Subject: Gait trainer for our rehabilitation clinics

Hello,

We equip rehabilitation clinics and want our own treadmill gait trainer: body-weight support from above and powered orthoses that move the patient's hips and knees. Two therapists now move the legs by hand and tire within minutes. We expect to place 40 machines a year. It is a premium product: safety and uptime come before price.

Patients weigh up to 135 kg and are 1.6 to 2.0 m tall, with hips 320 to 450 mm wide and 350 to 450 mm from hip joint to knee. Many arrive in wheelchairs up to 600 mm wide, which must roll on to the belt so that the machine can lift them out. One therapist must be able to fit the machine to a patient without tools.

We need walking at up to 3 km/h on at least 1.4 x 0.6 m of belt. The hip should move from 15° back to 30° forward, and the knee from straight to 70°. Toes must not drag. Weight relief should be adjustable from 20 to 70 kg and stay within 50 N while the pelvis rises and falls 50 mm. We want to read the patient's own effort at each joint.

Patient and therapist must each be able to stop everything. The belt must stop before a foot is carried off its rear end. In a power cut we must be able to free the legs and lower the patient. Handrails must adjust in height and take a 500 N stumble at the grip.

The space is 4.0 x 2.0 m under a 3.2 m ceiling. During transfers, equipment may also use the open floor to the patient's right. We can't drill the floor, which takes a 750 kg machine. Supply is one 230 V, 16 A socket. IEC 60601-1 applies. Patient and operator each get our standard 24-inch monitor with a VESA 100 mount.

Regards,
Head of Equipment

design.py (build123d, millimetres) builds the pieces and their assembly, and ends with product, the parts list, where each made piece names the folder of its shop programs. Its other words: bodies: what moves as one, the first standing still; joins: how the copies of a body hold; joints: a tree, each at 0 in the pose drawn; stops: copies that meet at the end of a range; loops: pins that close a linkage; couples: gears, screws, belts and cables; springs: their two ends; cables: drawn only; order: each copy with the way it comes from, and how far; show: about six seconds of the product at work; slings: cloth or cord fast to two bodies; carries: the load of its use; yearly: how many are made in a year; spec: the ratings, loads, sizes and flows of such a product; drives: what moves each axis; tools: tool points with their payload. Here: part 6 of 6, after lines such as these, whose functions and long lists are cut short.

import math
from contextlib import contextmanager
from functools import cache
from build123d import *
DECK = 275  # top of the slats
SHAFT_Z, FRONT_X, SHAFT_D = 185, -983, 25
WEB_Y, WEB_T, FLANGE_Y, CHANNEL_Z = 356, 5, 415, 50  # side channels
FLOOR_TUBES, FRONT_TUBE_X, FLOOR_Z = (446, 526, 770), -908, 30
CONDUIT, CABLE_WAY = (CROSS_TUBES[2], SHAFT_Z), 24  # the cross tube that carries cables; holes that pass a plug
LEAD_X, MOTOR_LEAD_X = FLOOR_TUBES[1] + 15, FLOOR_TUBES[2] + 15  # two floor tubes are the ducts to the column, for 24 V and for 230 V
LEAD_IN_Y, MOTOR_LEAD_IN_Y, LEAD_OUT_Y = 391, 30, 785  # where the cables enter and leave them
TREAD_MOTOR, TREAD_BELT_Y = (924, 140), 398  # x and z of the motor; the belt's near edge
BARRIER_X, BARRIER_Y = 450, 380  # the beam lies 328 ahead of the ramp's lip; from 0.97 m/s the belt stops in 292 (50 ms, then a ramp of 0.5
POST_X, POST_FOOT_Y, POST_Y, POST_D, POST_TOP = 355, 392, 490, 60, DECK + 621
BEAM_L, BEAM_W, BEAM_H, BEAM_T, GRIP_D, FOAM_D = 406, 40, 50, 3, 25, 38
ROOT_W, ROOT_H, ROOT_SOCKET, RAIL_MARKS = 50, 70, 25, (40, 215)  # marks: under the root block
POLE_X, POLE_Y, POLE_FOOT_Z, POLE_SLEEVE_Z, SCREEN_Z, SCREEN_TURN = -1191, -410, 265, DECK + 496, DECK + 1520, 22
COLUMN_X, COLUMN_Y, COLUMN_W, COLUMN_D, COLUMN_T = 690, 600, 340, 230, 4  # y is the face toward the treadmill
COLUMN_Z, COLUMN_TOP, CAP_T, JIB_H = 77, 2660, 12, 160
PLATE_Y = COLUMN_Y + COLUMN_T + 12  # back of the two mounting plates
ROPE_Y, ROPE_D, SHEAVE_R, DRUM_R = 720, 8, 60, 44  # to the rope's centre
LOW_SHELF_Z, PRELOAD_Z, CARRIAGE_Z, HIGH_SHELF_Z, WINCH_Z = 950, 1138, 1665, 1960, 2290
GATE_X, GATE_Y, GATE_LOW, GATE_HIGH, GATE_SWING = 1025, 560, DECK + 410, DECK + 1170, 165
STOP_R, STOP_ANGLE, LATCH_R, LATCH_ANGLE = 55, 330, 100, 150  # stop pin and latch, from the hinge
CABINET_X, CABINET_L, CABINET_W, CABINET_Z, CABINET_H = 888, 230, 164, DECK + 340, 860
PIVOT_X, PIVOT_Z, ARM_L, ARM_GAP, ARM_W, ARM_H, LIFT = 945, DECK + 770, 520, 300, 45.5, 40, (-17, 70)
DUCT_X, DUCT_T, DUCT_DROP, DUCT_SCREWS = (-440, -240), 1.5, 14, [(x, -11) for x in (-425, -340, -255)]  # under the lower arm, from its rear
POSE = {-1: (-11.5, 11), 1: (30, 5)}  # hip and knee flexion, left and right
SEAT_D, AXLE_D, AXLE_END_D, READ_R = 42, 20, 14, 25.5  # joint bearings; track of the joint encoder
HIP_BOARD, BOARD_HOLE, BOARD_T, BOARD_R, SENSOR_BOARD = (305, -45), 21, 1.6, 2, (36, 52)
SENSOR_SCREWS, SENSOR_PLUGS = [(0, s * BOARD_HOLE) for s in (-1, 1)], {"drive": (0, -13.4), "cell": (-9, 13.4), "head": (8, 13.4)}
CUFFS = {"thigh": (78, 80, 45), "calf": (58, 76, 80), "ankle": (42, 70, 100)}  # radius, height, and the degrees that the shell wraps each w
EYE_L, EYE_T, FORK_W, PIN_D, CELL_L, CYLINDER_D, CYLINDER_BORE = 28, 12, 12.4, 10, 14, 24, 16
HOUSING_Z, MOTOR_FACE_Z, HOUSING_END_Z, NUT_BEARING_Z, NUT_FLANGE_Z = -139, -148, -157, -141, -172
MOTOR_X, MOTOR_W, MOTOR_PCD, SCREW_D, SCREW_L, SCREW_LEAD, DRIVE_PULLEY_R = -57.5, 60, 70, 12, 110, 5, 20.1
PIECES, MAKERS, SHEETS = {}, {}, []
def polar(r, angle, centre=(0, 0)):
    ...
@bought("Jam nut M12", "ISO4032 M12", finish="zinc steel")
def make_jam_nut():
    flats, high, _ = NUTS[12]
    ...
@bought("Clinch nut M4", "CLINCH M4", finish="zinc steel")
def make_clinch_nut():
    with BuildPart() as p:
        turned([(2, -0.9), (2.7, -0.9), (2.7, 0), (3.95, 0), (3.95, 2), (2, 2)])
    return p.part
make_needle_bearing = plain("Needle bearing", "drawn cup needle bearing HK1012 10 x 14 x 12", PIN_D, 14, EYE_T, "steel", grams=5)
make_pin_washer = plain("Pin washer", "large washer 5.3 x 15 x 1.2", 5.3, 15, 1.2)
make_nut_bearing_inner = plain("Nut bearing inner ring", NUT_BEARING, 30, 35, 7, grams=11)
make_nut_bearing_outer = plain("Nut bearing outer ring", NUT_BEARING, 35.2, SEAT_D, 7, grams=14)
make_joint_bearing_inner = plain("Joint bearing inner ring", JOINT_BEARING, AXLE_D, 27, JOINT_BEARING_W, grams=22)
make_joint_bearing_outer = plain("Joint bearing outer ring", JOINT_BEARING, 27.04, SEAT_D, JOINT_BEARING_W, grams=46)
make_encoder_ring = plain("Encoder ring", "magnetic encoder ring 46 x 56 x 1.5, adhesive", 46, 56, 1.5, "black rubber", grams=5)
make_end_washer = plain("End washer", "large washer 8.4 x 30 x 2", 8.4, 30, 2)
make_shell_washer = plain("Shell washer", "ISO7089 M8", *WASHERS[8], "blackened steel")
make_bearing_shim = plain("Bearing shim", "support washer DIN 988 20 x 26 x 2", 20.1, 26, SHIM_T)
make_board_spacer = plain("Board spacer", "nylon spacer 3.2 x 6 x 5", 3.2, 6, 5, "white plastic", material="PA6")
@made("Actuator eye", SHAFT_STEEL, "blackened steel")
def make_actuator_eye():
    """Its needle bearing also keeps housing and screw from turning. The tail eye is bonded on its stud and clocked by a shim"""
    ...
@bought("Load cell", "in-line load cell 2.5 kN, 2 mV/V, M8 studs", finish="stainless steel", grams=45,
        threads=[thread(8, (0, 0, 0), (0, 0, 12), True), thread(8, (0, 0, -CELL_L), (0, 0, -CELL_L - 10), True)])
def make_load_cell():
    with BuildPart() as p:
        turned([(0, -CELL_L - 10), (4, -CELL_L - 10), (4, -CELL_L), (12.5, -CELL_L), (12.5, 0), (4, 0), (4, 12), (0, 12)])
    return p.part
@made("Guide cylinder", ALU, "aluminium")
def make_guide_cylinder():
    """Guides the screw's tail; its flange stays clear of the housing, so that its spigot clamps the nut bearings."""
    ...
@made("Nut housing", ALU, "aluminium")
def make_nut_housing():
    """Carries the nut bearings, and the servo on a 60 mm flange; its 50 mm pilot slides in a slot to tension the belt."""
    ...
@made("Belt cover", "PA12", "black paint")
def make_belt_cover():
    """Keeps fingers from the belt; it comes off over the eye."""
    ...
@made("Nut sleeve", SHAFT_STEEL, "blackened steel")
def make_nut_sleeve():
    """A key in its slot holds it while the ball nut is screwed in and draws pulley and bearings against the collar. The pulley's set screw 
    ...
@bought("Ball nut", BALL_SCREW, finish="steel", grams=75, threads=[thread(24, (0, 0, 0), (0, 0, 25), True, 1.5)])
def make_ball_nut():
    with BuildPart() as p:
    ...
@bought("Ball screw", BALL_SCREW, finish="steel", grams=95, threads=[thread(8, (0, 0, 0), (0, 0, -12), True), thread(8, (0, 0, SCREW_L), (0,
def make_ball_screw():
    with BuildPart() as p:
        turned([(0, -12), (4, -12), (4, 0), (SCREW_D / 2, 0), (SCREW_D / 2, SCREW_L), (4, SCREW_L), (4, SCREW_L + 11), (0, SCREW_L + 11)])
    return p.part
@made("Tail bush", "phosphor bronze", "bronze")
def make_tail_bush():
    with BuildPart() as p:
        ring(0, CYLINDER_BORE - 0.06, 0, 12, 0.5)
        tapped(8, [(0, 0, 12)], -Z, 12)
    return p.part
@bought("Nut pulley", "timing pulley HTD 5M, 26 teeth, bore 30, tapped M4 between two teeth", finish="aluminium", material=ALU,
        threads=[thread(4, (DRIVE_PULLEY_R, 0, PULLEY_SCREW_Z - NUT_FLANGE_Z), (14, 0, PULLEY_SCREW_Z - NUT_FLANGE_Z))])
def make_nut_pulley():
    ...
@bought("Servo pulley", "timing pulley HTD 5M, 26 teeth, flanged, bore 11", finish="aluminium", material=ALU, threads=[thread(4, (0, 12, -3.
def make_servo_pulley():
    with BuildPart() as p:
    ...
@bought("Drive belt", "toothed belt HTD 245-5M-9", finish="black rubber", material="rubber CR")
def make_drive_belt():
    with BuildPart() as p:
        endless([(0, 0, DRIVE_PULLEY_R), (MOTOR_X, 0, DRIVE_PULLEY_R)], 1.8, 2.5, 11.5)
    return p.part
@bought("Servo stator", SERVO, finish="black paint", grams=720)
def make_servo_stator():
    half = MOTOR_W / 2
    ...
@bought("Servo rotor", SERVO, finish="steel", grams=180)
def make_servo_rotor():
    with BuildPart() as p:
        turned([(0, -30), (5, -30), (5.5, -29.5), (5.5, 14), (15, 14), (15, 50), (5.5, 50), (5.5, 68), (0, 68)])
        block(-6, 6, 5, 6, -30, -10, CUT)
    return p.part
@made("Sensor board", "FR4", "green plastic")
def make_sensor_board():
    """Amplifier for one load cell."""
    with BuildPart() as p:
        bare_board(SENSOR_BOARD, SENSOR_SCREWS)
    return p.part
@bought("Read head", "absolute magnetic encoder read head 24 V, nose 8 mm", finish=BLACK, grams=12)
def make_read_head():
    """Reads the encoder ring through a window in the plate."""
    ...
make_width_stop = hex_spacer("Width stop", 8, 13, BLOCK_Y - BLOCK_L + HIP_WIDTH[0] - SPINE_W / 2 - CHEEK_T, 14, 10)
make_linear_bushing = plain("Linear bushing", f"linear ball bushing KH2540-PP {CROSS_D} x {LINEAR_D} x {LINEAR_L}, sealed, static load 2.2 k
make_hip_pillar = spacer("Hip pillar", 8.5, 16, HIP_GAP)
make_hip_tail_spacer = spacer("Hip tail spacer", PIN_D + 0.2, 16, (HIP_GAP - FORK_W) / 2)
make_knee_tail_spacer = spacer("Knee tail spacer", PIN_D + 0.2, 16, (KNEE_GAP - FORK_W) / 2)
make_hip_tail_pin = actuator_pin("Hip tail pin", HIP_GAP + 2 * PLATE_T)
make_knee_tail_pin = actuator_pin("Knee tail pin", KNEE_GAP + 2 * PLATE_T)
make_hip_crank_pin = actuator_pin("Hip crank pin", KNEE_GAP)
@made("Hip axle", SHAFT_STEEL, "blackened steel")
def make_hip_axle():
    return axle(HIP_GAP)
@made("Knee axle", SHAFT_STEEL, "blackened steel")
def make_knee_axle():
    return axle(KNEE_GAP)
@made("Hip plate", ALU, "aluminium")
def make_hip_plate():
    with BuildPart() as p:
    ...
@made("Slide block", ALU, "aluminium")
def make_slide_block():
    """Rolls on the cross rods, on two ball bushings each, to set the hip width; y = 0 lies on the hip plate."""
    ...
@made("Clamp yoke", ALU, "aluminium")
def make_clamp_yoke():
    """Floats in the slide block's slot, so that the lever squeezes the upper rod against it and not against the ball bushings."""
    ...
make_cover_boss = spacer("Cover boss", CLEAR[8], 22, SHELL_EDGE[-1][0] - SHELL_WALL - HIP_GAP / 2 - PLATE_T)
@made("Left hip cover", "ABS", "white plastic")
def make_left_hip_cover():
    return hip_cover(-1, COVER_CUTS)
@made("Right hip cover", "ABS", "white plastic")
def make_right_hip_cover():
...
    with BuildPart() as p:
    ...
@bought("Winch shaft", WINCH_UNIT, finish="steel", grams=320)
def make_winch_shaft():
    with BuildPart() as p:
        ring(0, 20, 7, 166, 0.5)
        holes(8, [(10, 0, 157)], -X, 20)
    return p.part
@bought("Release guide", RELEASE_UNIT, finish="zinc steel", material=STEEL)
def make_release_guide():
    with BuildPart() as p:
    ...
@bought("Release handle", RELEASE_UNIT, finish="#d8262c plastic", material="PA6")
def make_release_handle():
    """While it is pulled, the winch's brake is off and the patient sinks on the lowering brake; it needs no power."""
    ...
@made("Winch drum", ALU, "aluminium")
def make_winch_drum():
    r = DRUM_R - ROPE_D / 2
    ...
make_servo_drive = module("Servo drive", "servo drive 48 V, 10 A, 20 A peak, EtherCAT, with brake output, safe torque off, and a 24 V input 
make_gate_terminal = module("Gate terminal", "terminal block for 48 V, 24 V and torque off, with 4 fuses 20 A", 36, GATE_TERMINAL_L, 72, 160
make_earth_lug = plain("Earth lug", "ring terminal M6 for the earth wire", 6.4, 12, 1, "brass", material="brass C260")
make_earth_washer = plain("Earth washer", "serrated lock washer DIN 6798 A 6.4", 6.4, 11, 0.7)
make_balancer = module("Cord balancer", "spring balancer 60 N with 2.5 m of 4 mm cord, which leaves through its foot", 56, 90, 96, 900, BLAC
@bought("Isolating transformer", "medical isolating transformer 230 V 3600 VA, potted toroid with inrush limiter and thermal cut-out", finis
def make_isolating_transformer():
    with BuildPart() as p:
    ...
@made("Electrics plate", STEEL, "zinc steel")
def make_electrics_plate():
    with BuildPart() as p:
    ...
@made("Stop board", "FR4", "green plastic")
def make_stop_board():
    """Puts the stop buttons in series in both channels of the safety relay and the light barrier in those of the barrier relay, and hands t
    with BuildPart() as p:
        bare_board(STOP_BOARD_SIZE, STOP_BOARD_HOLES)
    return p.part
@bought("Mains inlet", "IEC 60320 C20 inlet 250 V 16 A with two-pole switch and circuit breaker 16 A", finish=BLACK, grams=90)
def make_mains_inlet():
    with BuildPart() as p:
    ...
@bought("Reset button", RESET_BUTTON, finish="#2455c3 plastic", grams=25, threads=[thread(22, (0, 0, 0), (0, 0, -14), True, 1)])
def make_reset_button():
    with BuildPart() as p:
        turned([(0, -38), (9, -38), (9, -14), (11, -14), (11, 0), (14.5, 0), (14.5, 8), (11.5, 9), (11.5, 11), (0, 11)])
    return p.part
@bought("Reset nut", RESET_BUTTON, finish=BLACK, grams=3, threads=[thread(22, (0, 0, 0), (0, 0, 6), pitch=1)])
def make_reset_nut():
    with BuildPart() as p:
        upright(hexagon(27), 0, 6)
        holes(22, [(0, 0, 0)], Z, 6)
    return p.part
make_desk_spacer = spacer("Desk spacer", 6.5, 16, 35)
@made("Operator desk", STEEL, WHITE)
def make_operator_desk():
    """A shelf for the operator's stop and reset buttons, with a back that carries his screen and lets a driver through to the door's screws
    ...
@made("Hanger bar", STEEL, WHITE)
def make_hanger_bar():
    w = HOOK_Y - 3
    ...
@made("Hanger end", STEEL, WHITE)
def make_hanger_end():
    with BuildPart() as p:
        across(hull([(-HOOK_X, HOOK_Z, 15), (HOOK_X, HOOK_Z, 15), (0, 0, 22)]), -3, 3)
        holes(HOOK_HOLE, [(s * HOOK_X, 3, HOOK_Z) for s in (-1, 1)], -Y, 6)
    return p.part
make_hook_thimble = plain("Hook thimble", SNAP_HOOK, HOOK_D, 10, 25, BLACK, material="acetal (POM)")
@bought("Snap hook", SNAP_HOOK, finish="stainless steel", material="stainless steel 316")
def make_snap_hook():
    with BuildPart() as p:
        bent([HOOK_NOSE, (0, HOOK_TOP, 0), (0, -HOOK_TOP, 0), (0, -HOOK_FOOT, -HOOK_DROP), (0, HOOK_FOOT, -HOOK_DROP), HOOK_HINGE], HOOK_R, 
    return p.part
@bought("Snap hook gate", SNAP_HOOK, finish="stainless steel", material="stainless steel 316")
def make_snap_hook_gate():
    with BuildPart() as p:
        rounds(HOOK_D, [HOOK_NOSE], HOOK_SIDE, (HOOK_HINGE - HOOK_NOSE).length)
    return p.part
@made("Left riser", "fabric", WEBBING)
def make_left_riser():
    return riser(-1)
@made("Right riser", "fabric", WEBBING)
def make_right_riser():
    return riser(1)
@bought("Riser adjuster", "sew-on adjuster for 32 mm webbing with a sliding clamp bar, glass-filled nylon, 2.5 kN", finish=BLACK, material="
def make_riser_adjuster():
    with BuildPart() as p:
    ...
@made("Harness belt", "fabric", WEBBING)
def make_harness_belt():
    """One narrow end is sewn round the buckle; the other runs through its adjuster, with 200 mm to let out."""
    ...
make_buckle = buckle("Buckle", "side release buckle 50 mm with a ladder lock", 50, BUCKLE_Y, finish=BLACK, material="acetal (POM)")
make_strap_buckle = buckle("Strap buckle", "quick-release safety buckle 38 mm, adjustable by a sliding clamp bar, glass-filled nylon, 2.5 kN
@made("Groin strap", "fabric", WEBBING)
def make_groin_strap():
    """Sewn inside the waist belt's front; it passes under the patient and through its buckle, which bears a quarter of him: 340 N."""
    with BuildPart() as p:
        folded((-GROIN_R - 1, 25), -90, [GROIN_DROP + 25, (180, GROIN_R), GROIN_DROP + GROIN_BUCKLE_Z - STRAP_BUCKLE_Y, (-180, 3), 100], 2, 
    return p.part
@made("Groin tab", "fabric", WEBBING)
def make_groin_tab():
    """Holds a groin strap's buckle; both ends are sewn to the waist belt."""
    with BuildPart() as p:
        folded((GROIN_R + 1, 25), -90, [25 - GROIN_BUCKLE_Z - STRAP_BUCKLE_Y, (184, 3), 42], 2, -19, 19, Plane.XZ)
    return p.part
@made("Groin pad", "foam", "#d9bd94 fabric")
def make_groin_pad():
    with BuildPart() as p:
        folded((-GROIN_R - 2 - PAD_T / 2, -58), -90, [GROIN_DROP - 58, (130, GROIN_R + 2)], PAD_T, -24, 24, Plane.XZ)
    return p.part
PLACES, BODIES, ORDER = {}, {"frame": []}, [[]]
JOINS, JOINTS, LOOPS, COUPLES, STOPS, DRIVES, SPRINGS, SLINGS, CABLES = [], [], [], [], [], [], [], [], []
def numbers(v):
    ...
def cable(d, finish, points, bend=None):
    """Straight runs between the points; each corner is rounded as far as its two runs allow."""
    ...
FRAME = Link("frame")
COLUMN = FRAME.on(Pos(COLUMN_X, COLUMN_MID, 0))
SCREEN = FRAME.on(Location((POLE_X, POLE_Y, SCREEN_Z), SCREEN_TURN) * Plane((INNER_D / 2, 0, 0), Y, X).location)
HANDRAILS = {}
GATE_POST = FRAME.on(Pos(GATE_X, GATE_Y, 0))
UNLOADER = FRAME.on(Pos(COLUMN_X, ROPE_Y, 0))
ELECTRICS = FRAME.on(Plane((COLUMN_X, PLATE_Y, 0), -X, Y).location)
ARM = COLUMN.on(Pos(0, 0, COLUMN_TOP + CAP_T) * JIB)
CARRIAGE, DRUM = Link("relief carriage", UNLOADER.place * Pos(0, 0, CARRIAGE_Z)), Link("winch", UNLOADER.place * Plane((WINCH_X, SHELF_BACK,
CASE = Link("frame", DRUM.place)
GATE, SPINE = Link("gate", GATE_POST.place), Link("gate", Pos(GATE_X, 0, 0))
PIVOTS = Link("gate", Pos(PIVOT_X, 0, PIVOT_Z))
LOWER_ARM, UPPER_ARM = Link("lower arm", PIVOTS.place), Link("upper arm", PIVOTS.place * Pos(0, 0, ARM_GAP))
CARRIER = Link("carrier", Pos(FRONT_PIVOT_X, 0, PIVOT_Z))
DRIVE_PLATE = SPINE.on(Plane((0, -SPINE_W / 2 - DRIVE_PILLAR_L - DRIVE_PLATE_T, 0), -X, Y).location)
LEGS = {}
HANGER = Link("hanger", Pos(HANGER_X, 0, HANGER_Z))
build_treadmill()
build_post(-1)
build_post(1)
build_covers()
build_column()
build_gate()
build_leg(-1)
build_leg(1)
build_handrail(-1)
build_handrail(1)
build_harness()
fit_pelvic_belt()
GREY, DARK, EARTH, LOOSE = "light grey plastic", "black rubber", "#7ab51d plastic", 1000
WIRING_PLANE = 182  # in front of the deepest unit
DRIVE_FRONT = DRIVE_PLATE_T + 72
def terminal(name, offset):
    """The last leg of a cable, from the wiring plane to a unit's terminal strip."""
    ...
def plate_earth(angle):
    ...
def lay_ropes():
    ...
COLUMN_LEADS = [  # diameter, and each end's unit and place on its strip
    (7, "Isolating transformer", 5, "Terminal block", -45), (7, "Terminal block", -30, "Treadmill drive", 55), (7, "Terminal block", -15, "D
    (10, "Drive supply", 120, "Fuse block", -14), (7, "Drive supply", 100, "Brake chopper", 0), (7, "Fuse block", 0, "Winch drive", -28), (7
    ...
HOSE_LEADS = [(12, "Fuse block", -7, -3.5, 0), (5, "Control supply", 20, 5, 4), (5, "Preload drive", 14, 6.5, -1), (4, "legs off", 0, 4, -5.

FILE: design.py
def lay_column_cables():
    for d, a, from_a, b, from_b in COLUMN_LEADS:
        cable(d, GREY, terminal(a, from_a)[::-1] + terminal(b, from_b))
    cable(10, DARK, COLUMN.via((COLUMN_W / 2 - 30, INLET_Y, INLET_Z - 10), (90, INLET_Y + 15, INLET_Z - 10)) + terminal("Isolating transformer", -5))
    y, z = COLUMN_EARTH[0], COLUMN_Z + COLUMN_EARTH[1]
    cable(3, EARTH, COLUMN.via((COLUMN_W / 2 - 30, INLET_Y, INLET_Z + 22), (-150, INLET_Y, INLET_Z + 22), (-150, y, z - 8), (6 - COLUMN_W / 2, y, z - 8)))
    cable(3, EARTH, COLUMN.via((6 - COLUMN_W / 2, y, z + 8), (-145, y, z + 8), (-145, INLET_Y + 15, z + 8)) + plate_earth(0))
    for k, (x, z) in enumerate(DOOR_EARTHS):
        z += COLUMN_Z
        slack = [(x, 98, z + 200), (x + 60, 98, z + 200)] if k == 0 else [(x, 90, z + 150), (-145, 90 - 6 * k, z + 150), (-145, 90 - 6 * k, PLATE_EARTH[1] + 100)]
        cable(3, EARTH, COLUMN.via((x, COLUMN_D / 2 - 2, z + 8), (x, 98, z + 8), *slack) + plate_earth(60 + 40 * k))
    x, z = FRAME_EARTH
    cable(3, EARTH, FRAME.via((x, WEB_Y + WEB_T + 2, z - 8), (x, 400, z - 8)) + to_column(0) + plate_earth(180))
    riser_x, foot = COLUMN_W / 2 - 24, ELECTRICS_Z[1] + 20
    cable(9, GREY, UNLOADER.via((0, 27, LOW_SHELF_Z - 120), (0, PLATE_Y + WIRING_PLANE - ROPE_Y, LOW_SHELF_Z - 120)) + terminal("Preload drive", 36))
    cable(9, GREY, UNLOADER.via((0, -30, HIGH_SHELF_Z + 140), (0, -65, HIGH_SHELF_Z + 140), (riser_x, -50, HIGH_SHELF_Z + 140), (riser_x, -50, foot)) + terminal("Relief drive", 36))
    cable(10, GREY, UNLOADER.via((36, -65, WINCH_Z + 190), (riser_x, -65, WINCH_Z + 190), (riser_x, -65, foot)) + terminal("Winch drive", 36))
    cable(5, GREY, UNLOADER.via((WINCH_X - 96, -65, WINCH_Z), (-riser_x, -65, WINCH_Z), (-riser_x, -65, foot), (-riser_x, 78, foot - 60)) + terminal("Winch drive", 24))  # the limit switch
    cable(5, DARK, COLUMN.via((COLUMN_W / 2 - 48, *RELEASE), (60, *RELEASE), (60, RELEASE[0], WINCH_Z + 208)) + CASE.via((-21, 208, 84)), 60)  # the Bowden cable
    cable(5, DARK, ARM.via((JIB_L - SHEAVE_R, 58, JIB_T + JIB_SHEAVE_Z), (JIB_L - SHEAVE_R, 82, JIB_T + JIB_SHEAVE_Z), (JIB_L - 100, 42, 40), (150, 42, 40))
          + COLUMN.via((*JIB_LEAD, COLUMN_TOP + 52), (*JIB_LEAD, COLUMN_TOP - 50), (riser_x, -25, COLUMN_TOP - 150), (riser_x, -25, foot)) + terminal("Controller", 50))
    cable(4, DARK, GATE_POST.via(*[(*polar(LATCH_R + out, LATCH_ANGLE), LATCH_LEAD[1]) for out in (10, 35)])
          + COLUMN.via((COLUMN_W / 2 + 25, *LATCH_LEAD), (riser_x, *LATCH_LEAD), (riser_x, LATCH_LEAD[0], foot)) + terminal("Controller", 5))
    face, (screens, buttons) = COLUMN_D / 2, DESK_HOSES
    cable(16, GREY, COLUMN.via((-190, face + 72, DESK_Z + 195), (-190, face + 120, DESK_Z + 90), (-190, face + 120, DESK_Z - 120), (-225, face + 130, 800), (-260, *screens), (-150, *screens)), 160)
    cable(8, GREY, COLUMN.via((-150, *screens), (-135, *screens), (-135, 80, screens[1])) + terminal("Controller", 35))
    desk = COLUMN.on(Pos(0, face, DESK_Z))
    cable(4, GREY, desk.via((*DESK_RESET, -36.5), (*DESK_RESET, -60), (DESK_STOP[0] + 8, DESK_STOP[1], -60)))
    cable(12, GREY, desk.via((*DESK_STOP, 1.5), (*DESK_STOP, -150), (-330, 200, -470)) + COLUMN.via((-250, *buttons), (-150, *buttons)), 160)
    cable(6, GREY, COLUMN.via((-150, *buttons), (-136, *buttons), (-136, 80, buttons[1])) + terminal("desk buttons", 0))
    mouth, entry, inside = COLUMN_W / 2 - 10, CABINET_Z + 60, CABINET_W / 2 - 10
    cable(25, GREY, COLUMN.via((mouth, HOSE_Y, HOSE_Z), (COLUMN_W / 2 + 100, HOSE_Y, HOSE_Z)) + SPINE.via((-62, GATE_Y - 110, HOSE_Z), (-62, GATE_Y - 220, entry), (-62, inside, entry)), 90)
    x, z = GATE_TERMINAL
    ends = [(x - 16, z), (x - 5, z), (LEG_DRIVES[0][0], LEG_DRIVES[0][1] - 22), (x + 1, z)]
    for (d, unit, offset, u, v), end in zip(HOSE_LEADS, ends):
        cable(d, GREY, terminal(unit, offset)[::-1] + COLUMN.via((132, HOSE_Y + u, HOSE_Z + v), (mouth, HOSE_Y + u, HOSE_Z + v)))
        cable(d, GREY, SPINE.via((u - 62, inside, entry + v), (u - 62, inside - 14, entry + v)) + DRIVE_PLATE.via((*end, DRIVE_FRONT + 18), (*end, DRIVE_FRONT)))

    def link(d, a, b, out):
        cable(d, GREY, DRIVE_PLATE.via((*a, DRIVE_FRONT), (*a, DRIVE_FRONT + out), (*b, DRIVE_FRONT + out), (*b, DRIVE_FRONT)))
    for k, (ahead, height) in enumerate(LEG_DRIVES):
        link(6, (x + 7 + 4 * k, z), (ahead, height - 40), 20)  # fused 48 V, 24 V and torque off
    for (x0, z0), (x1, z1) in zip(LEG_DRIVES, LEG_DRIVES[1:]):
        link(5, (x0, z0 - 8), (x1, z1 - 22), 16)  # EtherCAT


def to_column(lane=None):
    """Down from the right channel into a floor tube, and up into the foot of the column; five thin leads lie round the screen's."""
    u, v = (0, 0) if lane is None else polar(6.5, 72 * lane)
    x, run = LEAD_X + u, FLOOR_Z - 8 + v * 0.7
    return FRAME.via((x, LEAD_IN_Y - v, 125), (x, LEAD_IN_Y - v, run), (x, LEAD_OUT_Y + v, run), (x, LEAD_OUT_Y + v, 135))


def through_conduit(x, z):
    """From the left channel to the right one inside a cross tube, clear of the slats."""
    return FRAME.via((CONDUIT[0] + x, -410, CONDUIT[1] + z), (CONDUIT[0] + x, 410, CONDUIT[1] + z))

def lay_base_cables():
    # Each stop button's cable has 300 mm to spare, coiled in the channel, for the handrail's travel
    for side in (-1, 1):
        y, top, root = side * POST_FOOT_Y, POST_BASE + CRANK_Z[1], BEAM_L + ROOT_W / 2
        down = HANDRAILS[side].via((BUTTON_SCREWS[0][0] + 42, 0, 40), (-18, 0, 40), (-18, 0, 6), (root, 0, 6), (root, 0, -120))
        down += FRAME.via((POST_X, side * POST_Y, top), (POST_X, y, POST_BASE + CRANK_Z[0]), (POST_X, y, 200), (POST_X + 20, side * 424, 170))
        across_ = FRAME.via((POST_RIBS[1] + 20, -424, 190)) + through_conduit(-4, 5) if side < 0 else FRAME.via((POST_RIBS[1] + 40, 424, 150))
        cable(4, GREY, down + across_ + to_column(1 if side < 0 else 3) + terminal("left button" if side < 0 else "right button", 0), 10)
        down = FRAME.via((BARRIER_X, side * BARRIER_Y, DECK), (BARRIER_X, side * BARRIER_Y, 225))
        across_ = through_conduit(4, 5) if side < 0 else FRAME.via((BARRIER_X, BARRIER_Y + 10, 150))
        cable(4, DARK, down + across_ + to_column(4 if side < 0 else 2) + terminal("emitter" if side < 0 else "receiver", 0))
    hole = SCREEN_Z - 150
    cable(7, DARK, SCREEN.via((120, -90, 3), (120, -90, -50)) + FRAME.via((POLE_X - 70, POLE_Y, hole), (POLE_X, POLE_Y, hole), (POLE_X, POLE_Y, 130), (POLE_X + 20, -390, 78), (FRONT_X - 70, -390, 78),
          (FRONT_X - 20, -390, 98), (POST_RIBS[0] - 120, -390, 98), (POST_RIBS[0] - 50, -424, 98), (POST_RIBS[1] + 30, -424, 98)) + through_conduit(0, -4) + to_column() + terminal("Controller", 20), 21)
    x, z = TREAD_MOTOR
    duct = [(FLOOR_TUBES[2], MOTOR_LEAD_IN_Y, FLOOR_Z), (MOTOR_LEAD_X, LEAD_OUT_Y - 200, FLOOR_Z - 8), (MOTOR_LEAD_X, LEAD_OUT_Y, FLOOR_Z - 8), (MOTOR_LEAD_X, LEAD_OUT_Y, 150)]
    cable(11, GREY, FRAME.via((x, WEB_Y - TREAD_MOTOR_L, z), (x, MOTOR_LEAD_IN_Y, z), (x, MOTOR_LEAD_IN_Y, FLOOR_Z), *duct) + terminal("Treadmill drive", -40), 33)


def lay_leg_cables(side):
    hip, hip_case, hip_board, sleeve, knee_case, knee_board = LEGS[side]
    rear_cap = MOTOR_FACE_Z + 80

    def from_cabinet(drive, y, x):
        """From its drive's plug through the duct under the lower arm, then in a loose loop to the hip."""
        (ahead, z), room = LEG_DRIVES[drive], DRIVE_FRONT + (52 if drive < 2 else 36)
        return (DRIVE_PLATE.via((ahead, z + 15, DRIVE_FRONT), (ahead, z + 15, room), (ahead, PIVOT_Z - 92, room)) + PIVOTS.via((-45, y, -68), (-100, y, -64)) + LOWER_ARM.via((-190, y, -27), (DUCT_X[0] - 45, y, -27))
                + CARRIER.via((30, side * 70 + 2 * y, -110)) + hip.via((x + 10, -side * 40, -280), (x, -side * 13, -190), (x, -side * 13, -130)))
    cable(10, GREY, from_cabinet(2 + (side < 0), side * 5.5, HIP_BOARD[0] + 9) + hip.via((HIP_BOARD[0] + 5, 8, -90), (HIP_BOARD[0], 8, 38)) + hip_case.via((MOTOR_X, 0, rear_cap + 40), (MOTOR_X, 0, rear_cap)), 40)
    loop = hip.via((HIP_BOARD[0] - 40, 0, -112), (172, side * 22, -110), (124, side * 37, -71), (92, side * 70, -72), (48, side * 84, 28), (-42, side * 68, 68))
    cable(10, GREY, from_cabinet(int(side < 0), side * 16, HIP_BOARD[0] - 9) + loop + sleeve.via((-122, side * 22, 360), (-88, 0, 295), (-88, 0, 235)) + knee_case.via((MOTOR_X, 0, rear_cap + 18), (MOTOR_X, 0, rear_cap)), LOOSE)
    cell = -EYE_L - CELL_L / 2

    def plug(name, *heights):
        return [(*SENSOR_PLUGS[name], z) for z in heights]
    cable(3, DARK, hip_case.via((12.5, 0, cell), (34, 0, cell)) + hip_board.via(*plug("cell", 30, 12)))
    cable(3, DARK, hip.via((READ_R + 5, -43, 0), (200, -43, -60), (255, -43, -72), (262, -10, -72)) + hip_board.via(*plug("head", 30, 12)))
    cable(4, DARK, hip_board.via(*plug("drive", 12, 25)) + hip_case.via((MOTOR_X + 12, -12, rear_cap + 60), (MOTOR_X + 12, -12, rear_cap)))
    cable(3, DARK, knee_case.via((0, 12, cell)) + sleeve.via((-39, 10, 205), (-38, 19, 200), (-40, 19, 161), (-40, 31, 160), (-36, 34, 140)) + knee_board.via(*plug("cell", 12)), 8)
    cable(3, DARK, sleeve.via((READ_R + 4, -25, 5), (33, -27, 60), (32, -15, 80), (32, 15, 80), (28, 33, 80)) + knee_board.via(*plug("head", 12)), 8)
    cable(4, DARK, knee_board.via(*plug("drive", 12)) + sleeve.via((-84, 37, 118), (-84, 38, 200)) + knee_case.via((MOTOR_X, 14, rear_cap + 24), (MOTOR_X, 14, rear_cap)))


lay_ropes()
lay_column_cables()
lay_base_cables()
lay_leg_cables(-1)
lay_leg_cables(1)

# ================================================================ the robot at work
STRIDE = [(30, 5), (22, 16), (10, 11), (-2, 6), (-11.5, 11), (-3, 42), (18, 62), (31, 32)]  # hip and knee from one heel strike to the next
STRIDE_TURN = 880  # degrees of the slat pulleys in one stride


def gait(k):
    """The pose after k eighths of a stride."""
    move = {"treadmill": STRIDE_TURN * k / len(STRIDE), "lift": (0, 1, 2, 1)[k % 4], "relief": (0, -4, -8, -4)[k % 4]}
    for hand, side, lead in (("left", -1, len(STRIDE) // 2), ("right", 1, 0)):
        hip, knee = STRIDE[(k + lead) % len(STRIDE)]
        move |= {f"{hand} hip": hip - POSE[side][0], f"{hand} knee": knee - POSE[side][1]}
    return move


SHOW = [{"move": {"winch": 60, "preload": -40}, "seconds": 1}] + [{"move": gait(k), "seconds": 0.28, "steady": True} for k in range(1, 2 * len(STRIDE) + 1)]
SHOW.append({"move": {"winch": 0, "preload": 0}, "seconds": 0.8})
PATIENT_KG, SHANK_KG = 135, 8

def copies(name):
    return [place * MAKERS[name]() for place in PLACES[name]]


if __name__ == "__main__":
    assembly = Compound(children=[
        *copies("Left channel"),  # Left channel
        *copies("Floor tube"),  # Floor tube
        *copies("Motor floor tube"),  # Motor floor tube
        *copies("Front tube"),  # Front tube
        *copies("Right channel"),  # Right channel
        *copies("Post rib"),  # Post rib
        *copies("Post doubler"),  # Post doubler
        *copies("Tapped pad"),  # Tapped pad
        *copies("Ramp standoff"),  # Ramp standoff
        *copies("Column sole"),  # Column sole
        *copies("Pole outrigger"),  # Pole outrigger
        *copies("Pedestal plate"),  # Pedestal plate
        *copies("Pedestal"),  # Pedestal
        *copies("Levelling foot"),  # Levelling foot
        *copies("Jam nut M12"),  # Jam nut M12
        *copies("Grommet 8x4"),  # Grommet 8x4
        *copies("Cable sleeve"),  # Cable sleeve
        *copies("Cable gland"),  # Cable gland
        *copies("Button screw M6x16 with thread lock"),  # Button screw M6x16 with thread lock
        *copies("Earth washer"),  # Earth washer
        *copies("Earth lug"),  # Earth lug
        *copies("Lock nut M6"),  # Lock nut M6
        *copies("Coach bolt M10x35"),  # Coach bolt M10x35
        *copies("Pulley shaft"),  # Pulley shaft
        *copies("Slat pulley"),  # Slat pulley
        *copies("Set screw M8x12 with thread lock"),  # Set screw M8x12 with thread lock
        *copies("Left slat belt"),  # Left slat belt
        *copies("Right slat belt"),  # Right slat belt
        *copies("Belt nut"),  # Belt nut
        *copies("Roller rail"),  # Roller rail
        *copies("Track roller"),  # Track roller
        *copies("Cap screw M8x20 with thread lock"),  # Cap screw M8x20 with thread lock
        *copies("Cross tube"),  # Cross tube
        *copies("Cross tube flange"),  # Cross tube flange
        *copies("Cross tube end"),  # Cross tube end
        *copies("Cap screw M6x12 with thread lock"),  # Cap screw M6x12 with thread lock
        *copies("Cap screw M6x16 with thread lock"),  # Cap screw M6x16 with thread lock
        *copies("Flange bearing housing"),  # Flange bearing housing
        *copies("Flange bearing ring"),  # Flange bearing ring
        *copies("Set screw M5x5 with thread lock"),  # Set screw M5x5 with thread lock
        *copies("Thick washer M10"),  # Thick washer M10
        *copies("Lock nut M10"),  # Lock nut M10
        *copies("Hexagon screw M12x50 with thread lock"),  # Hexagon screw M12x50 with thread lock
        *copies("Slat bar"),  # Slat bar
        *copies("Slat tread"),  # Slat tread
        *copies("Black cap screw M5x12 with thread lock"),  # Black cap screw M5x12 with thread lock
        *copies("Return roller"),  # Return roller
        *copies("Lock nut M8"),  # Lock nut M8
        *copies("Drive pulley"),  # Drive pulley
        *copies("Treadmill stator"),  # Treadmill stator
        *copies("Treadmill rotor"),  # Treadmill rotor
        *copies("Washer M8"),  # Washer M8
        *copies("Cap screw M8x30 with thread lock"),  # Cap screw M8x30 with thread lock
        *copies("Motor key"),  # Motor key
        *copies("Motor pulley"),  # Motor pulley
        *copies("Set screw M4x6 with thread lock"),  # Set screw M4x6 with thread lock
        *copies("Treadmill drive belt"),  # Treadmill drive belt
        *copies("Post packer"),  # Post packer
        *copies("Cranked post"),  # Cranked post
        *copies("Post foot"),  # Post foot
        *copies("Clamp boss"),  # Clamp boss
        *copies("Key sleeve"),  # Key sleeve
        *copies("Button screw M8x8 with thread lock"),  # Button screw M8x8 with thread lock
        *copies("Cap screw M8x35 with thread lock"),  # Cap screw M8x35 with thread lock
        *copies("Light barrier"),  # Light barrier
        *copies("Cap screw M3x20 with thread lock"),  # Cap screw M3x20 with thread lock
        *copies("Left nose cap"),  # Left nose cap
        *copies("Left side panel"),  # Left side panel
        *copies("Button screw M5x8 with thread lock"),  # Button screw M5x8 with thread lock
        *copies("Right nose cap"),  # Right nose cap
        *copies("Right side panel"),  # Right side panel
        *copies("Pole foot"),  # Pole foot
        *copies("Pole sleeve"),  # Pole sleeve
        *copies("Cap screw M8x16 with thread lock"),  # Cap screw M8x16 with thread lock
        *copies("Pole"),  # Pole
        *copies("Screen plate"),  # Screen plate
        *copies("Pole cap"),  # Pole cap
        *copies("Guide sleeve"),  # Guide sleeve
        *copies("Pole bush"),  # Pole bush
        *copies("Button screw M5x16 with thread lock"),  # Button screw M5x16 with thread lock
        *copies("Screen"),  # Screen
        *copies("Cap screw M4x10 with thread lock"),  # Cap screw M4x10 with thread lock
        *copies("Ramp deck"),  # Ramp deck
        *copies("Ramp bearer"),  # Ramp bearer
        *copies("Lip bearer"),  # Lip bearer
        *copies("Lip rib"),  # Lip rib
        *copies("Ramp guard"),  # Ramp guard
        *copies("Ramp cheek"),  # Ramp cheek
        *copies("Kerb trim"),  # Kerb trim
        *copies("Button screw M8x16 with thread lock"),  # Button screw M8x16 with thread lock
        *copies("Column"),  # Column
        *copies("Mount bar"),  # Mount bar
        *copies("Column flange"),  # Column flange
        *copies("Column cap"),  # Column cap
        *copies("Lower hinge post"),  # Lower hinge post
        *copies("Hinge lug"),  # Hinge lug
        *copies("Upper hinge post"),  # Upper hinge post
        *copies("Grommet 17x4"),  # Grommet 17x4
        *copies("Grommet 25x4"),  # Grommet 25x4
        *copies("Grommet 5x4"),  # Grommet 5x4
        *copies("Cap screw M12x25 with thread lock"),  # Cap screw M12x25 with thread lock
        *copies("Arm plate"),  # Arm plate
        *copies("Arm web"),  # Arm web
        *copies("Rope grommet"),  # Rope grommet
        *copies("Cord fairlead"),  # Cord fairlead
        *copies("Sheave spacer"),  # Sheave spacer
        *copies("Sheave"),  # Sheave
        *copies("Sheave ring"),  # Sheave ring
        *copies("Load pin spacer"),  # Load pin spacer
        *copies("Cap screw M12x90 with thread lock"),  # Cap screw M12x90 with thread lock
        *copies("Lock nut M12"),  # Lock nut M12
        *copies("Load pin"),  # Load pin
        *copies("Load pin keeper"),  # Load pin keeper
        *copies("Spring pin 8x70"),  # Spring pin 8x70
        *copies("Cord balancer"),  # Cord balancer
        *copies("Cap screw M4x6 with thread lock"),  # Cap screw M4x6 with thread lock
        *copies("Cap screw M12x20 with thread lock"),  # Cap screw M12x20 with thread lock
        *copies("Hood pillar"),  # Hood pillar
        *copies("Hood top"),  # Hood top
        *copies("Far hood side"),  # Far hood side
        *copies("Near hood side"),  # Near hood side
        *copies("Button screw M8x12 with thread lock"),  # Button screw M8x12 with thread lock
        *copies("Electrics plate"),  # Electrics plate
        *copies("Isolating transformer"),  # Isolating transformer
        *copies("Hexagon screw M12x65 with thread lock"),  # Hexagon screw M12x65 with thread lock
        *copies("Thick washer M12"),  # Thick washer M12
        *copies("Treadmill drive"),  # Treadmill drive
        *copies("Drive supply"),  # Drive supply
        *copies("Control supply"),  # Control supply
        *copies("Controller"),  # Controller
        *copies("Brake chopper"),  # Brake chopper
        *copies("Terminal block"),  # Terminal block
        *copies("Safety relay"),  # Safety relay
        *copies("Fuse block"),  # Fuse block
        *copies("Barrier relay"),  # Barrier relay
        *copies("Servo drive"),  # Servo drive
        *copies("Board spacer"),  # Board spacer
        *copies("Stop board"),  # Stop board
        *copies("Cap screw M3x12 with thread lock"),  # Cap screw M3x12 with thread lock
        *copies("Cap screw M8x12 with thread lock"),  # Cap screw M8x12 with thread lock
        *copies("Lower shelf"),  # Lower shelf
        *copies("Guide rod"),  # Guide rod
        *copies("Preload carriage"),  # Preload carriage
        *copies("Flanged bush 16x25"),  # Flanged bush 16x25
        *copies("Preload motor"),  # Preload motor
        *copies("Preload screw"),  # Preload screw
        *copies("Preload nut"),  # Preload nut
        *copies("Cap screw M6x25 with thread lock"),  # Cap screw M6x25 with thread lock
        *copies("Cap screw M5x16 with thread lock"),  # Cap screw M5x16 with thread lock
        *copies("Stop collar"),  # Stop collar
        *copies("Cap screw M4x12 with thread lock"),  # Cap screw M4x12 with thread lock
        *copies("Sheave carriage"),  # Sheave carriage
        *copies("Flanged bush 16x16"),  # Flanged bush 16x16
        *copies("Sheave cheek"),  # Sheave cheek
        *copies("Cap screw M12x70 with thread lock"),  # Cap screw M12x70 with thread lock
        *copies("Sheave bridge"),  # Sheave bridge
        *copies("Stop buffer"),  # Stop buffer
        *copies("Stop tube"),  # Stop tube
        *copies("Upper shelf"),  # Upper shelf
        *copies("Relief cylinder"),  # Relief cylinder
        *copies("Relief cylinder rod"),  # Relief cylinder rod
        *copies("Relief spring"),  # Relief spring
        *copies("Spring plug"),  # Spring plug
        *copies("Unloader plate"),  # Unloader plate
        *copies("Winch motor"),  # Winch motor
        *copies("Winch shaft"),  # Winch shaft
        *copies("Winch drum"),  # Winch drum
        *copies("Spring pin 8x40"),  # Spring pin 8x40
        *copies("Release guide"),  # Release guide
        *copies("Release handle"),  # Release handle
        *copies("Button screw M4x8 with thread lock"),  # Button screw M4x8 with thread lock
        *copies("Mains inlet"),  # Mains inlet
        *copies("Cap screw M3x8 with thread lock"),  # Cap screw M3x8 with thread lock
        *copies("Lower door"),  # Lower door
        *copies("Winch door"),  # Winch door
        *copies("Upper door"),  # Upper door
        *copies("Desk spacer"),  # Desk spacer
        *copies("Operator desk"),  # Operator desk
        *copies("Grommet 17x3"),  # Grommet 17x3
        *copies("Button screw M6x50 with thread lock"),  # Button screw M6x50 with thread lock
        *copies("Stop box"),  # Stop box
        *copies("Stop lid"),  # Stop lid
        *copies("Stop mushroom"),  # Stop mushroom
        *copies("Reset button"),  # Reset button
        *copies("Reset nut"),  # Reset nut
        *copies("Gate stile"),  # Gate stile
        *copies("Gate bar"),  # Gate bar
        *copies("Gate spine"),  # Gate spine
        *copies("Gate gusset"),  # Gate gusset
        *copies("Gate cheek"),  # Gate cheek
        *copies("Cabinet lid"),  # Cabinet lid
        *copies("Hinge disc"),  # Hinge disc
        *copies("Latch disc"),  # Latch disc
        *copies("Flanged bush 20x16"),  # Flanged bush 20x16
        *copies("Latch bush"),  # Latch bush
        *copies("Gate shim"),  # Gate shim
        *copies("Hinge pin"),  # Hinge pin
        *copies("Cap screw M6x20 with thread lock"),  # Cap screw M6x20 with thread lock
        *copies("Spring pin 16x36"),  # Spring pin 16x36
        *copies("Gate latch body"),  # Gate latch body
        *copies("Gate latch pin"),  # Gate latch pin
        *copies("Drive pillar"),  # Drive pillar
        *copies("Drive plate"),  # Drive plate
        *copies("Gate terminal"),  # Gate terminal
        *copies("Lower arm"),  # Lower arm
        *copies("Pivot pin"),  # Pivot pin
        *copies("Cap screw M5x8 with thread lock"),  # Cap screw M5x8 with thread lock
        *copies("Gas spring tube"),  # Gas spring tube
        *copies("Gas spring rod"),  # Gas spring rod
        *copies("Strut spacer"),  # Strut spacer
        *copies("Cap screw M10x90 with thread lock"),  # Cap screw M10x90 with thread lock
        *copies("Upper arm"),  # Upper arm
        *copies("Cable duct"),  # Cable duct
        *copies("Spring pin 12x70"),  # Spring pin 12x70
        *copies("Cap screw M10x60 with thread lock"),  # Cap screw M10x60 with thread lock
        *copies("Back post"),  # Back post
        *copies("Carrier cheek"),  # Carrier cheek
        *copies("Button screw M8x25 with thread lock"),  # Button screw M8x25 with thread lock
        *copies("Cross rod"),  # Cross rod
        *copies("Set screw M8x10 with thread lock"),  # Set screw M8x10 with thread lock
        *copies("Stem collar"),  # Stem collar
        *copies("Back rod"),  # Back rod
        *copies("Back pad knob"),  # Back pad knob
        *copies("Back stem"),  # Back stem
        *copies("Back plate"),  # Back plate
        *copies("Back pad"),  # Back pad
        *copies("Clamp lever M8x22"),  # Clamp lever M8x22
        *copies("Cap screw M10x65 with thread lock"),  # Cap screw M10x65 with thread lock
        *copies("Parking pin body"),  # Parking pin body
        *copies("Parking pin pin"),  # Parking pin pin
        *copies("Cabinet pillar"),  # Cabinet pillar
        *copies("Far cabinet side"),  # Far cabinet side
        *copies("Clinch nut M4"),  # Clinch nut M4
        *copies("Grommet 25x2"),  # Grommet 25x2
        *copies("Near cabinet side"),  # Near cabinet side
        *copies("Plug cover"),  # Plug cover
        *copies("Button screw M4x10 with thread lock"),  # Button screw M4x10 with thread lock
        *copies("Thigh link"),  # Thigh link
        *copies("Joint bearing outer ring"),  # Joint bearing outer ring
        *copies("Joint bearing inner ring"),  # Joint bearing inner ring
        *copies("Encoder ring"),  # Encoder ring
        *copies("Hip axle"),  # Hip axle
        *copies("Bearing shim"),  # Bearing shim
        *copies("Nut housing"),  # Nut housing
        *copies("Nut sleeve"),  # Nut sleeve
        *copies("Nut bearing inner ring"),  # Nut bearing inner ring
        *copies("Nut bearing outer ring"),  # Nut bearing outer ring
        *copies("Nut pulley"),  # Nut pulley
        *copies("Ball nut"),  # Ball nut
        *copies("Ball screw"),  # Ball screw
        *copies("Tail bush"),  # Tail bush
        *copies("Set screw M4x4 with thread lock"),  # Set screw M4x4 with thread lock
        *copies("Guide cylinder"),  # Guide cylinder
        *copies("Cap screw M4x16 with thread lock"),  # Cap screw M4x16 with thread lock
        *copies("Load cell"),  # Load cell
        *copies("Actuator eye"),  # Actuator eye
        *copies("Needle bearing"),  # Needle bearing
        *copies("Servo stator"),  # Servo stator
        *copies("Servo rotor"),  # Servo rotor
        *copies("Washer M4"),  # Washer M4
        *copies("Servo pulley"),  # Servo pulley
        *copies("Drive belt"),  # Drive belt
        *copies("Belt cover"),  # Belt cover
        *copies("Cap screw M3x30 with thread lock"),  # Cap screw M3x30 with thread lock
        *copies("Hip crank pin"),  # Hip crank pin
        *copies("Pin washer"),  # Pin washer
        *copies("Hip plate"),  # Hip plate
        *copies("Sensor board"),  # Sensor board
        *copies("Read head"),  # Read head
        *copies("Cap screw M3x10 with thread lock"),  # Cap screw M3x10 with thread lock
        *copies("Hip tail spacer"),  # Hip tail spacer
        *copies("Hip pillar"),  # Hip pillar
        *copies("Spring pin 12x80"),  # Spring pin 12x80
        *copies("End washer"),  # End washer
        *copies("Hip tail pin"),  # Hip tail pin
        *copies("Slide block"),  # Slide block
        *copies("Linear bushing"),  # Linear bushing
        *copies("Clamp yoke"),  # Clamp yoke
        *copies("Width stop"),  # Width stop
        *copies("Hexagon screw M8x100 with thread lock"),  # Hexagon screw M8x100 with thread lock
        *copies("Left hip liner"),  # Left hip liner
        *copies("Cover boss"),  # Cover boss
        *copies("Button screw M8x20 with nylon patch"),  # Button screw M8x20 with nylon patch
        *copies("Hip pad"),  # Hip pad
        *copies("Left hip cover"),  # Left hip cover
        *copies("Cover knob"),  # Cover knob
        *copies("Notch guard"),  # Notch guard
        *copies("Shank head"),  # Shank head
        *copies("Knee axle"),  # Knee axle
        *copies("Knee crank pin"),  # Knee crank pin
        *copies("Thigh plate"),  # Thigh plate
        *copies("Front rib"),  # Front rib
        *copies("Rear rib"),  # Rear rib
        *copies("Knee tail spacer"),  # Knee tail spacer
        *copies("Knee tail pin"),  # Knee tail pin
        *copies("Thigh cuff clamp"),  # Thigh cuff clamp
        *copies("Button screw M5x35 with thread lock"),  # Button screw M5x35 with thread lock
        *copies("Cuff rod"),  # Cuff rod
        *copies("Shank tube"),  # Shank tube
        *copies("Lifter bracket"),  # Lifter bracket
        *copies("Clamp lever M6x14"),  # Clamp lever M6x14
        *copies("Cuff collar"),  # Cuff collar
        *copies("Length collar"),  # Length collar
        *copies("Shank slider"),  # Shank slider
        *copies("Button screw M6x14 with thread lock"),  # Button screw M6x14 with thread lock
        *copies("Button screw M6x12 with thread lock"),  # Button screw M6x12 with thread lock
        *copies("Thigh catch body"),  # Thigh catch body
        *copies("Thigh catch pin"),  # Thigh catch pin
        *copies("Left thigh shell"),  # Left thigh shell
        *copies("Knee sleeve"),  # Knee sleeve
        *copies("Shell washer"),  # Shell washer
        *copies("Black button screw M8x35 with thread lock"),  # Black button screw M8x35 with thread lock
        *copies("Button screw M4x30 with thread lock"),  # Button screw M4x30 with thread lock
        *copies("Right thigh shell"),  # Right thigh shell
        *copies("Thigh cuff shell"),  # Thigh cuff shell
        *copies("Thigh cuff tape"),  # Thigh cuff tape
        *copies("Cuff nut"),  # Cuff nut
        *copies("Thigh cuff strap"),  # Thigh cuff strap
        *copies("Thigh cuff loop"),  # Thigh cuff loop
        *copies("Thigh cuff plate"),  # Thigh cuff plate
        *copies("Button screw M5x10 with nylon patch"),  # Button screw M5x10 with nylon patch
        *copies("Cuff holder"),  # Cuff holder
        *copies("Button screw M5x10 with thread lock"),  # Button screw M5x10 with thread lock
        *copies("Thigh cuff pad"),  # Thigh cuff pad
        *copies("Clamp lever M8x16"),  # Clamp lever M8x16
        *copies("Calf cuff shell"),  # Calf cuff shell
        *copies("Calf cuff tape"),  # Calf cuff tape
        *copies("Calf cuff strap"),  # Calf cuff strap
        *copies("Calf cuff loop"),  # Calf cuff loop
        *copies("Calf cuff plate"),  # Calf cuff plate
        *copies("Calf cuff pad"),  # Calf cuff pad
        *copies("Ankle cuff shell"),  # Ankle cuff shell
        *copies("Ankle cuff tape"),  # Ankle cuff tape
        *copies("Ankle cuff strap"),  # Ankle cuff strap
        *copies("Ankle cuff loop"),  # Ankle cuff loop
        *copies("Ankle cuff plate"),  # Ankle cuff plate
        *copies("Ankle cuff pad"),  # Ankle cuff pad
        *copies("Lifter rod"),  # Lifter rod
        *copies("Lifter spring"),  # Lifter spring
        *copies("Spring thimble"),  # Spring thimble
        *copies("Lifter strap"),  # Lifter strap
        *copies("Lifter tape"),  # Lifter tape
        *copies("Foot sling"),  # Foot sling
        *copies("Instep strap"),  # Instep strap
        *copies("Heel strap"),  # Heel strap
        *copies("Right hip liner"),  # Right hip liner
        *copies("Right hip cover"),  # Right hip cover
        *copies("Rail beam"),  # Rail beam
        *copies("Rail root"),  # Rail root
        *copies("Rail tube"),  # Rail tube
        *copies("Rail key"),  # Rail key
        *copies("Grip holder"),  # Grip holder
        *copies("Left grip bar"),  # Left grip bar
        *copies("Foam grip"),  # Foam grip
        *copies("Button screw M8x45 with thread lock"),  # Button screw M8x45 with thread lock
        *copies("Cap screw M4x60 with thread lock"),  # Cap screw M4x60 with thread lock
        *copies("Clamp lever M10x32"),  # Clamp lever M10x32
        *copies("Right grip bar"),  # Right grip bar
        *copies("Hanger bar"),  # Hanger bar
        *copies("Hanger end"),  # Hanger end
        *copies("Snap hook"),  # Snap hook
        *copies("Hook thimble"),  # Hook thimble
        *copies("Snap hook gate"),  # Snap hook gate
        *copies("Right riser"),  # Right riser
        *copies("Left riser"),  # Left riser
        *copies("Buckle"),  # Buckle
        *copies("Harness belt"),  # Harness belt
        *copies("Riser adjuster"),  # Riser adjuster
        *copies("Strap buckle"),  # Strap buckle
        *copies("Groin tab"),  # Groin tab
        *copies("Groin strap"),  # Groin strap
        *copies("Groin pad"),  # Groin pad
        *copies("Pelvic tab"),  # Pelvic tab
        *copies("Pelvic belt"),  # Pelvic belt
        *copies("Button screw M8x25 with nylon patch"),  # Button screw M8x25 with nylon patch
    ])

product = {
    "name": "Treadmill gait rehabilitation exoskeleton",
    "yearly": 40,
    "pieces": PIECES,
    "bodies": BODIES,
    "joins": JOINS,
    "joints": JOINTS,
    "stops": STOPS,
    "loops": LOOPS,
    "couples": COUPLES,
    "springs": SPRINGS,
    "slings": SLINGS,
    "drives": DRIVES,
    "tools": [{"on": "Hanger bar-1", "at": HANGER.point((0, 0, 0)), "payload_kg": PATIENT_KG}]
    + [{"on": f"Ankle cuff shell-{k + 1}", "at": numbers((place * Pos(CUFFS["ankle"][0], 0, 0)).position), "payload_kg": SHANK_KG} for k, place in enumerate(PLACES["Ankle cuff shell"])],
    "carries": [{"on": ["Hanger bar-1"], "newtons": 10 * PATIENT_KG}, {"on": ["Ramp deck-1"], "newtons": 1800}],
    # Rails: mains 230 V 16 A through the inlet (switch, breaker) and the 3600 VA isolating transformer to the terminal block, for 1500 + 1600 + 240 W; earth to its
    #   own stud in the column, and on to studs in the electrics plate, the three doors and the treadmill's frame.
    #   230 V 10 A behind the contactor: treadmill drive (brake resistor) -> 11 mm cable with its earth core, in a floor tube of its own between two glands
    #     -> treadmill motor, its encoder and its brake. The 24 V leads of the base and its earth wire take another floor tube.
    #   48 V 33 A (83 A peak) from the drive supply, for 1510 W of motors and 4 x 15 + 20 A at the peak of a stride, with a chopper for what the motors give back.
    #     Fuse block -> winch, relief and preload drives, each with its own cable up the column to motor, encoder, brake and limit switches;
    #     and -> hose under the gate -> gate terminal, with a 20 A fuse for each of the four leg drives (10 A, 20 A peak).
    #     Each leg drive -> 10 mm hybrid cable under the lower arm -> hip or knee servo (15 A peak) and its encoder.
    #   24 V 10 A from the control supply: controller (load pin, gate latch switch, both screens), stop board, both safety relays and the logic of all eight drives,
    #     so that the bus stays up through every stop.
    #     It goes by the hose too; each leg drive hands it on, fused, through spare cores to the joint's sensor board, which takes the load cell and the read head.
    #   EtherCAT: controller -> treadmill, winch, relief and preload drives -> hose -> leg drives. The legs are enabled only while the gate's latch is home.
    # Stop circuit: three stop buttons lie in series in both channels of the safety relay. Its instant contact has the controller ramp all drives down; 0.5 s later
    #   the delayed ones drop the torque-off inputs of all eight drives, the barrier relay and the contactor, and the brakes of treadmill, winch and relief cylinder
    #   fall in. The light barrier has the barrier relay, whose contacts follow those: it stops only the treadmill (and its contactor) and the legs, so the hoist
    #   works while a wheelchair or an attendant is in the beam. Each relay stays off until the reset button on the desk is pressed and let go; the barrier relay
    #   also needs the safety relay on, a clear beam and the contactor's mirror contact shut.
    #   Without power the legs can be moved by hand, and the red handle on the column lowers the patient.
    "cables": CABLES,
    "order": ORDER[0],
    "show": SHOW,
    "spec": {
        "grams": 640000,
        "volts": 230,
        "watts": 900,  # the mean while a patient walks
        "mates": [["Screen plate-1", "VESA 100"], ["Operator desk-1", "VESA 100"]],
    },
}
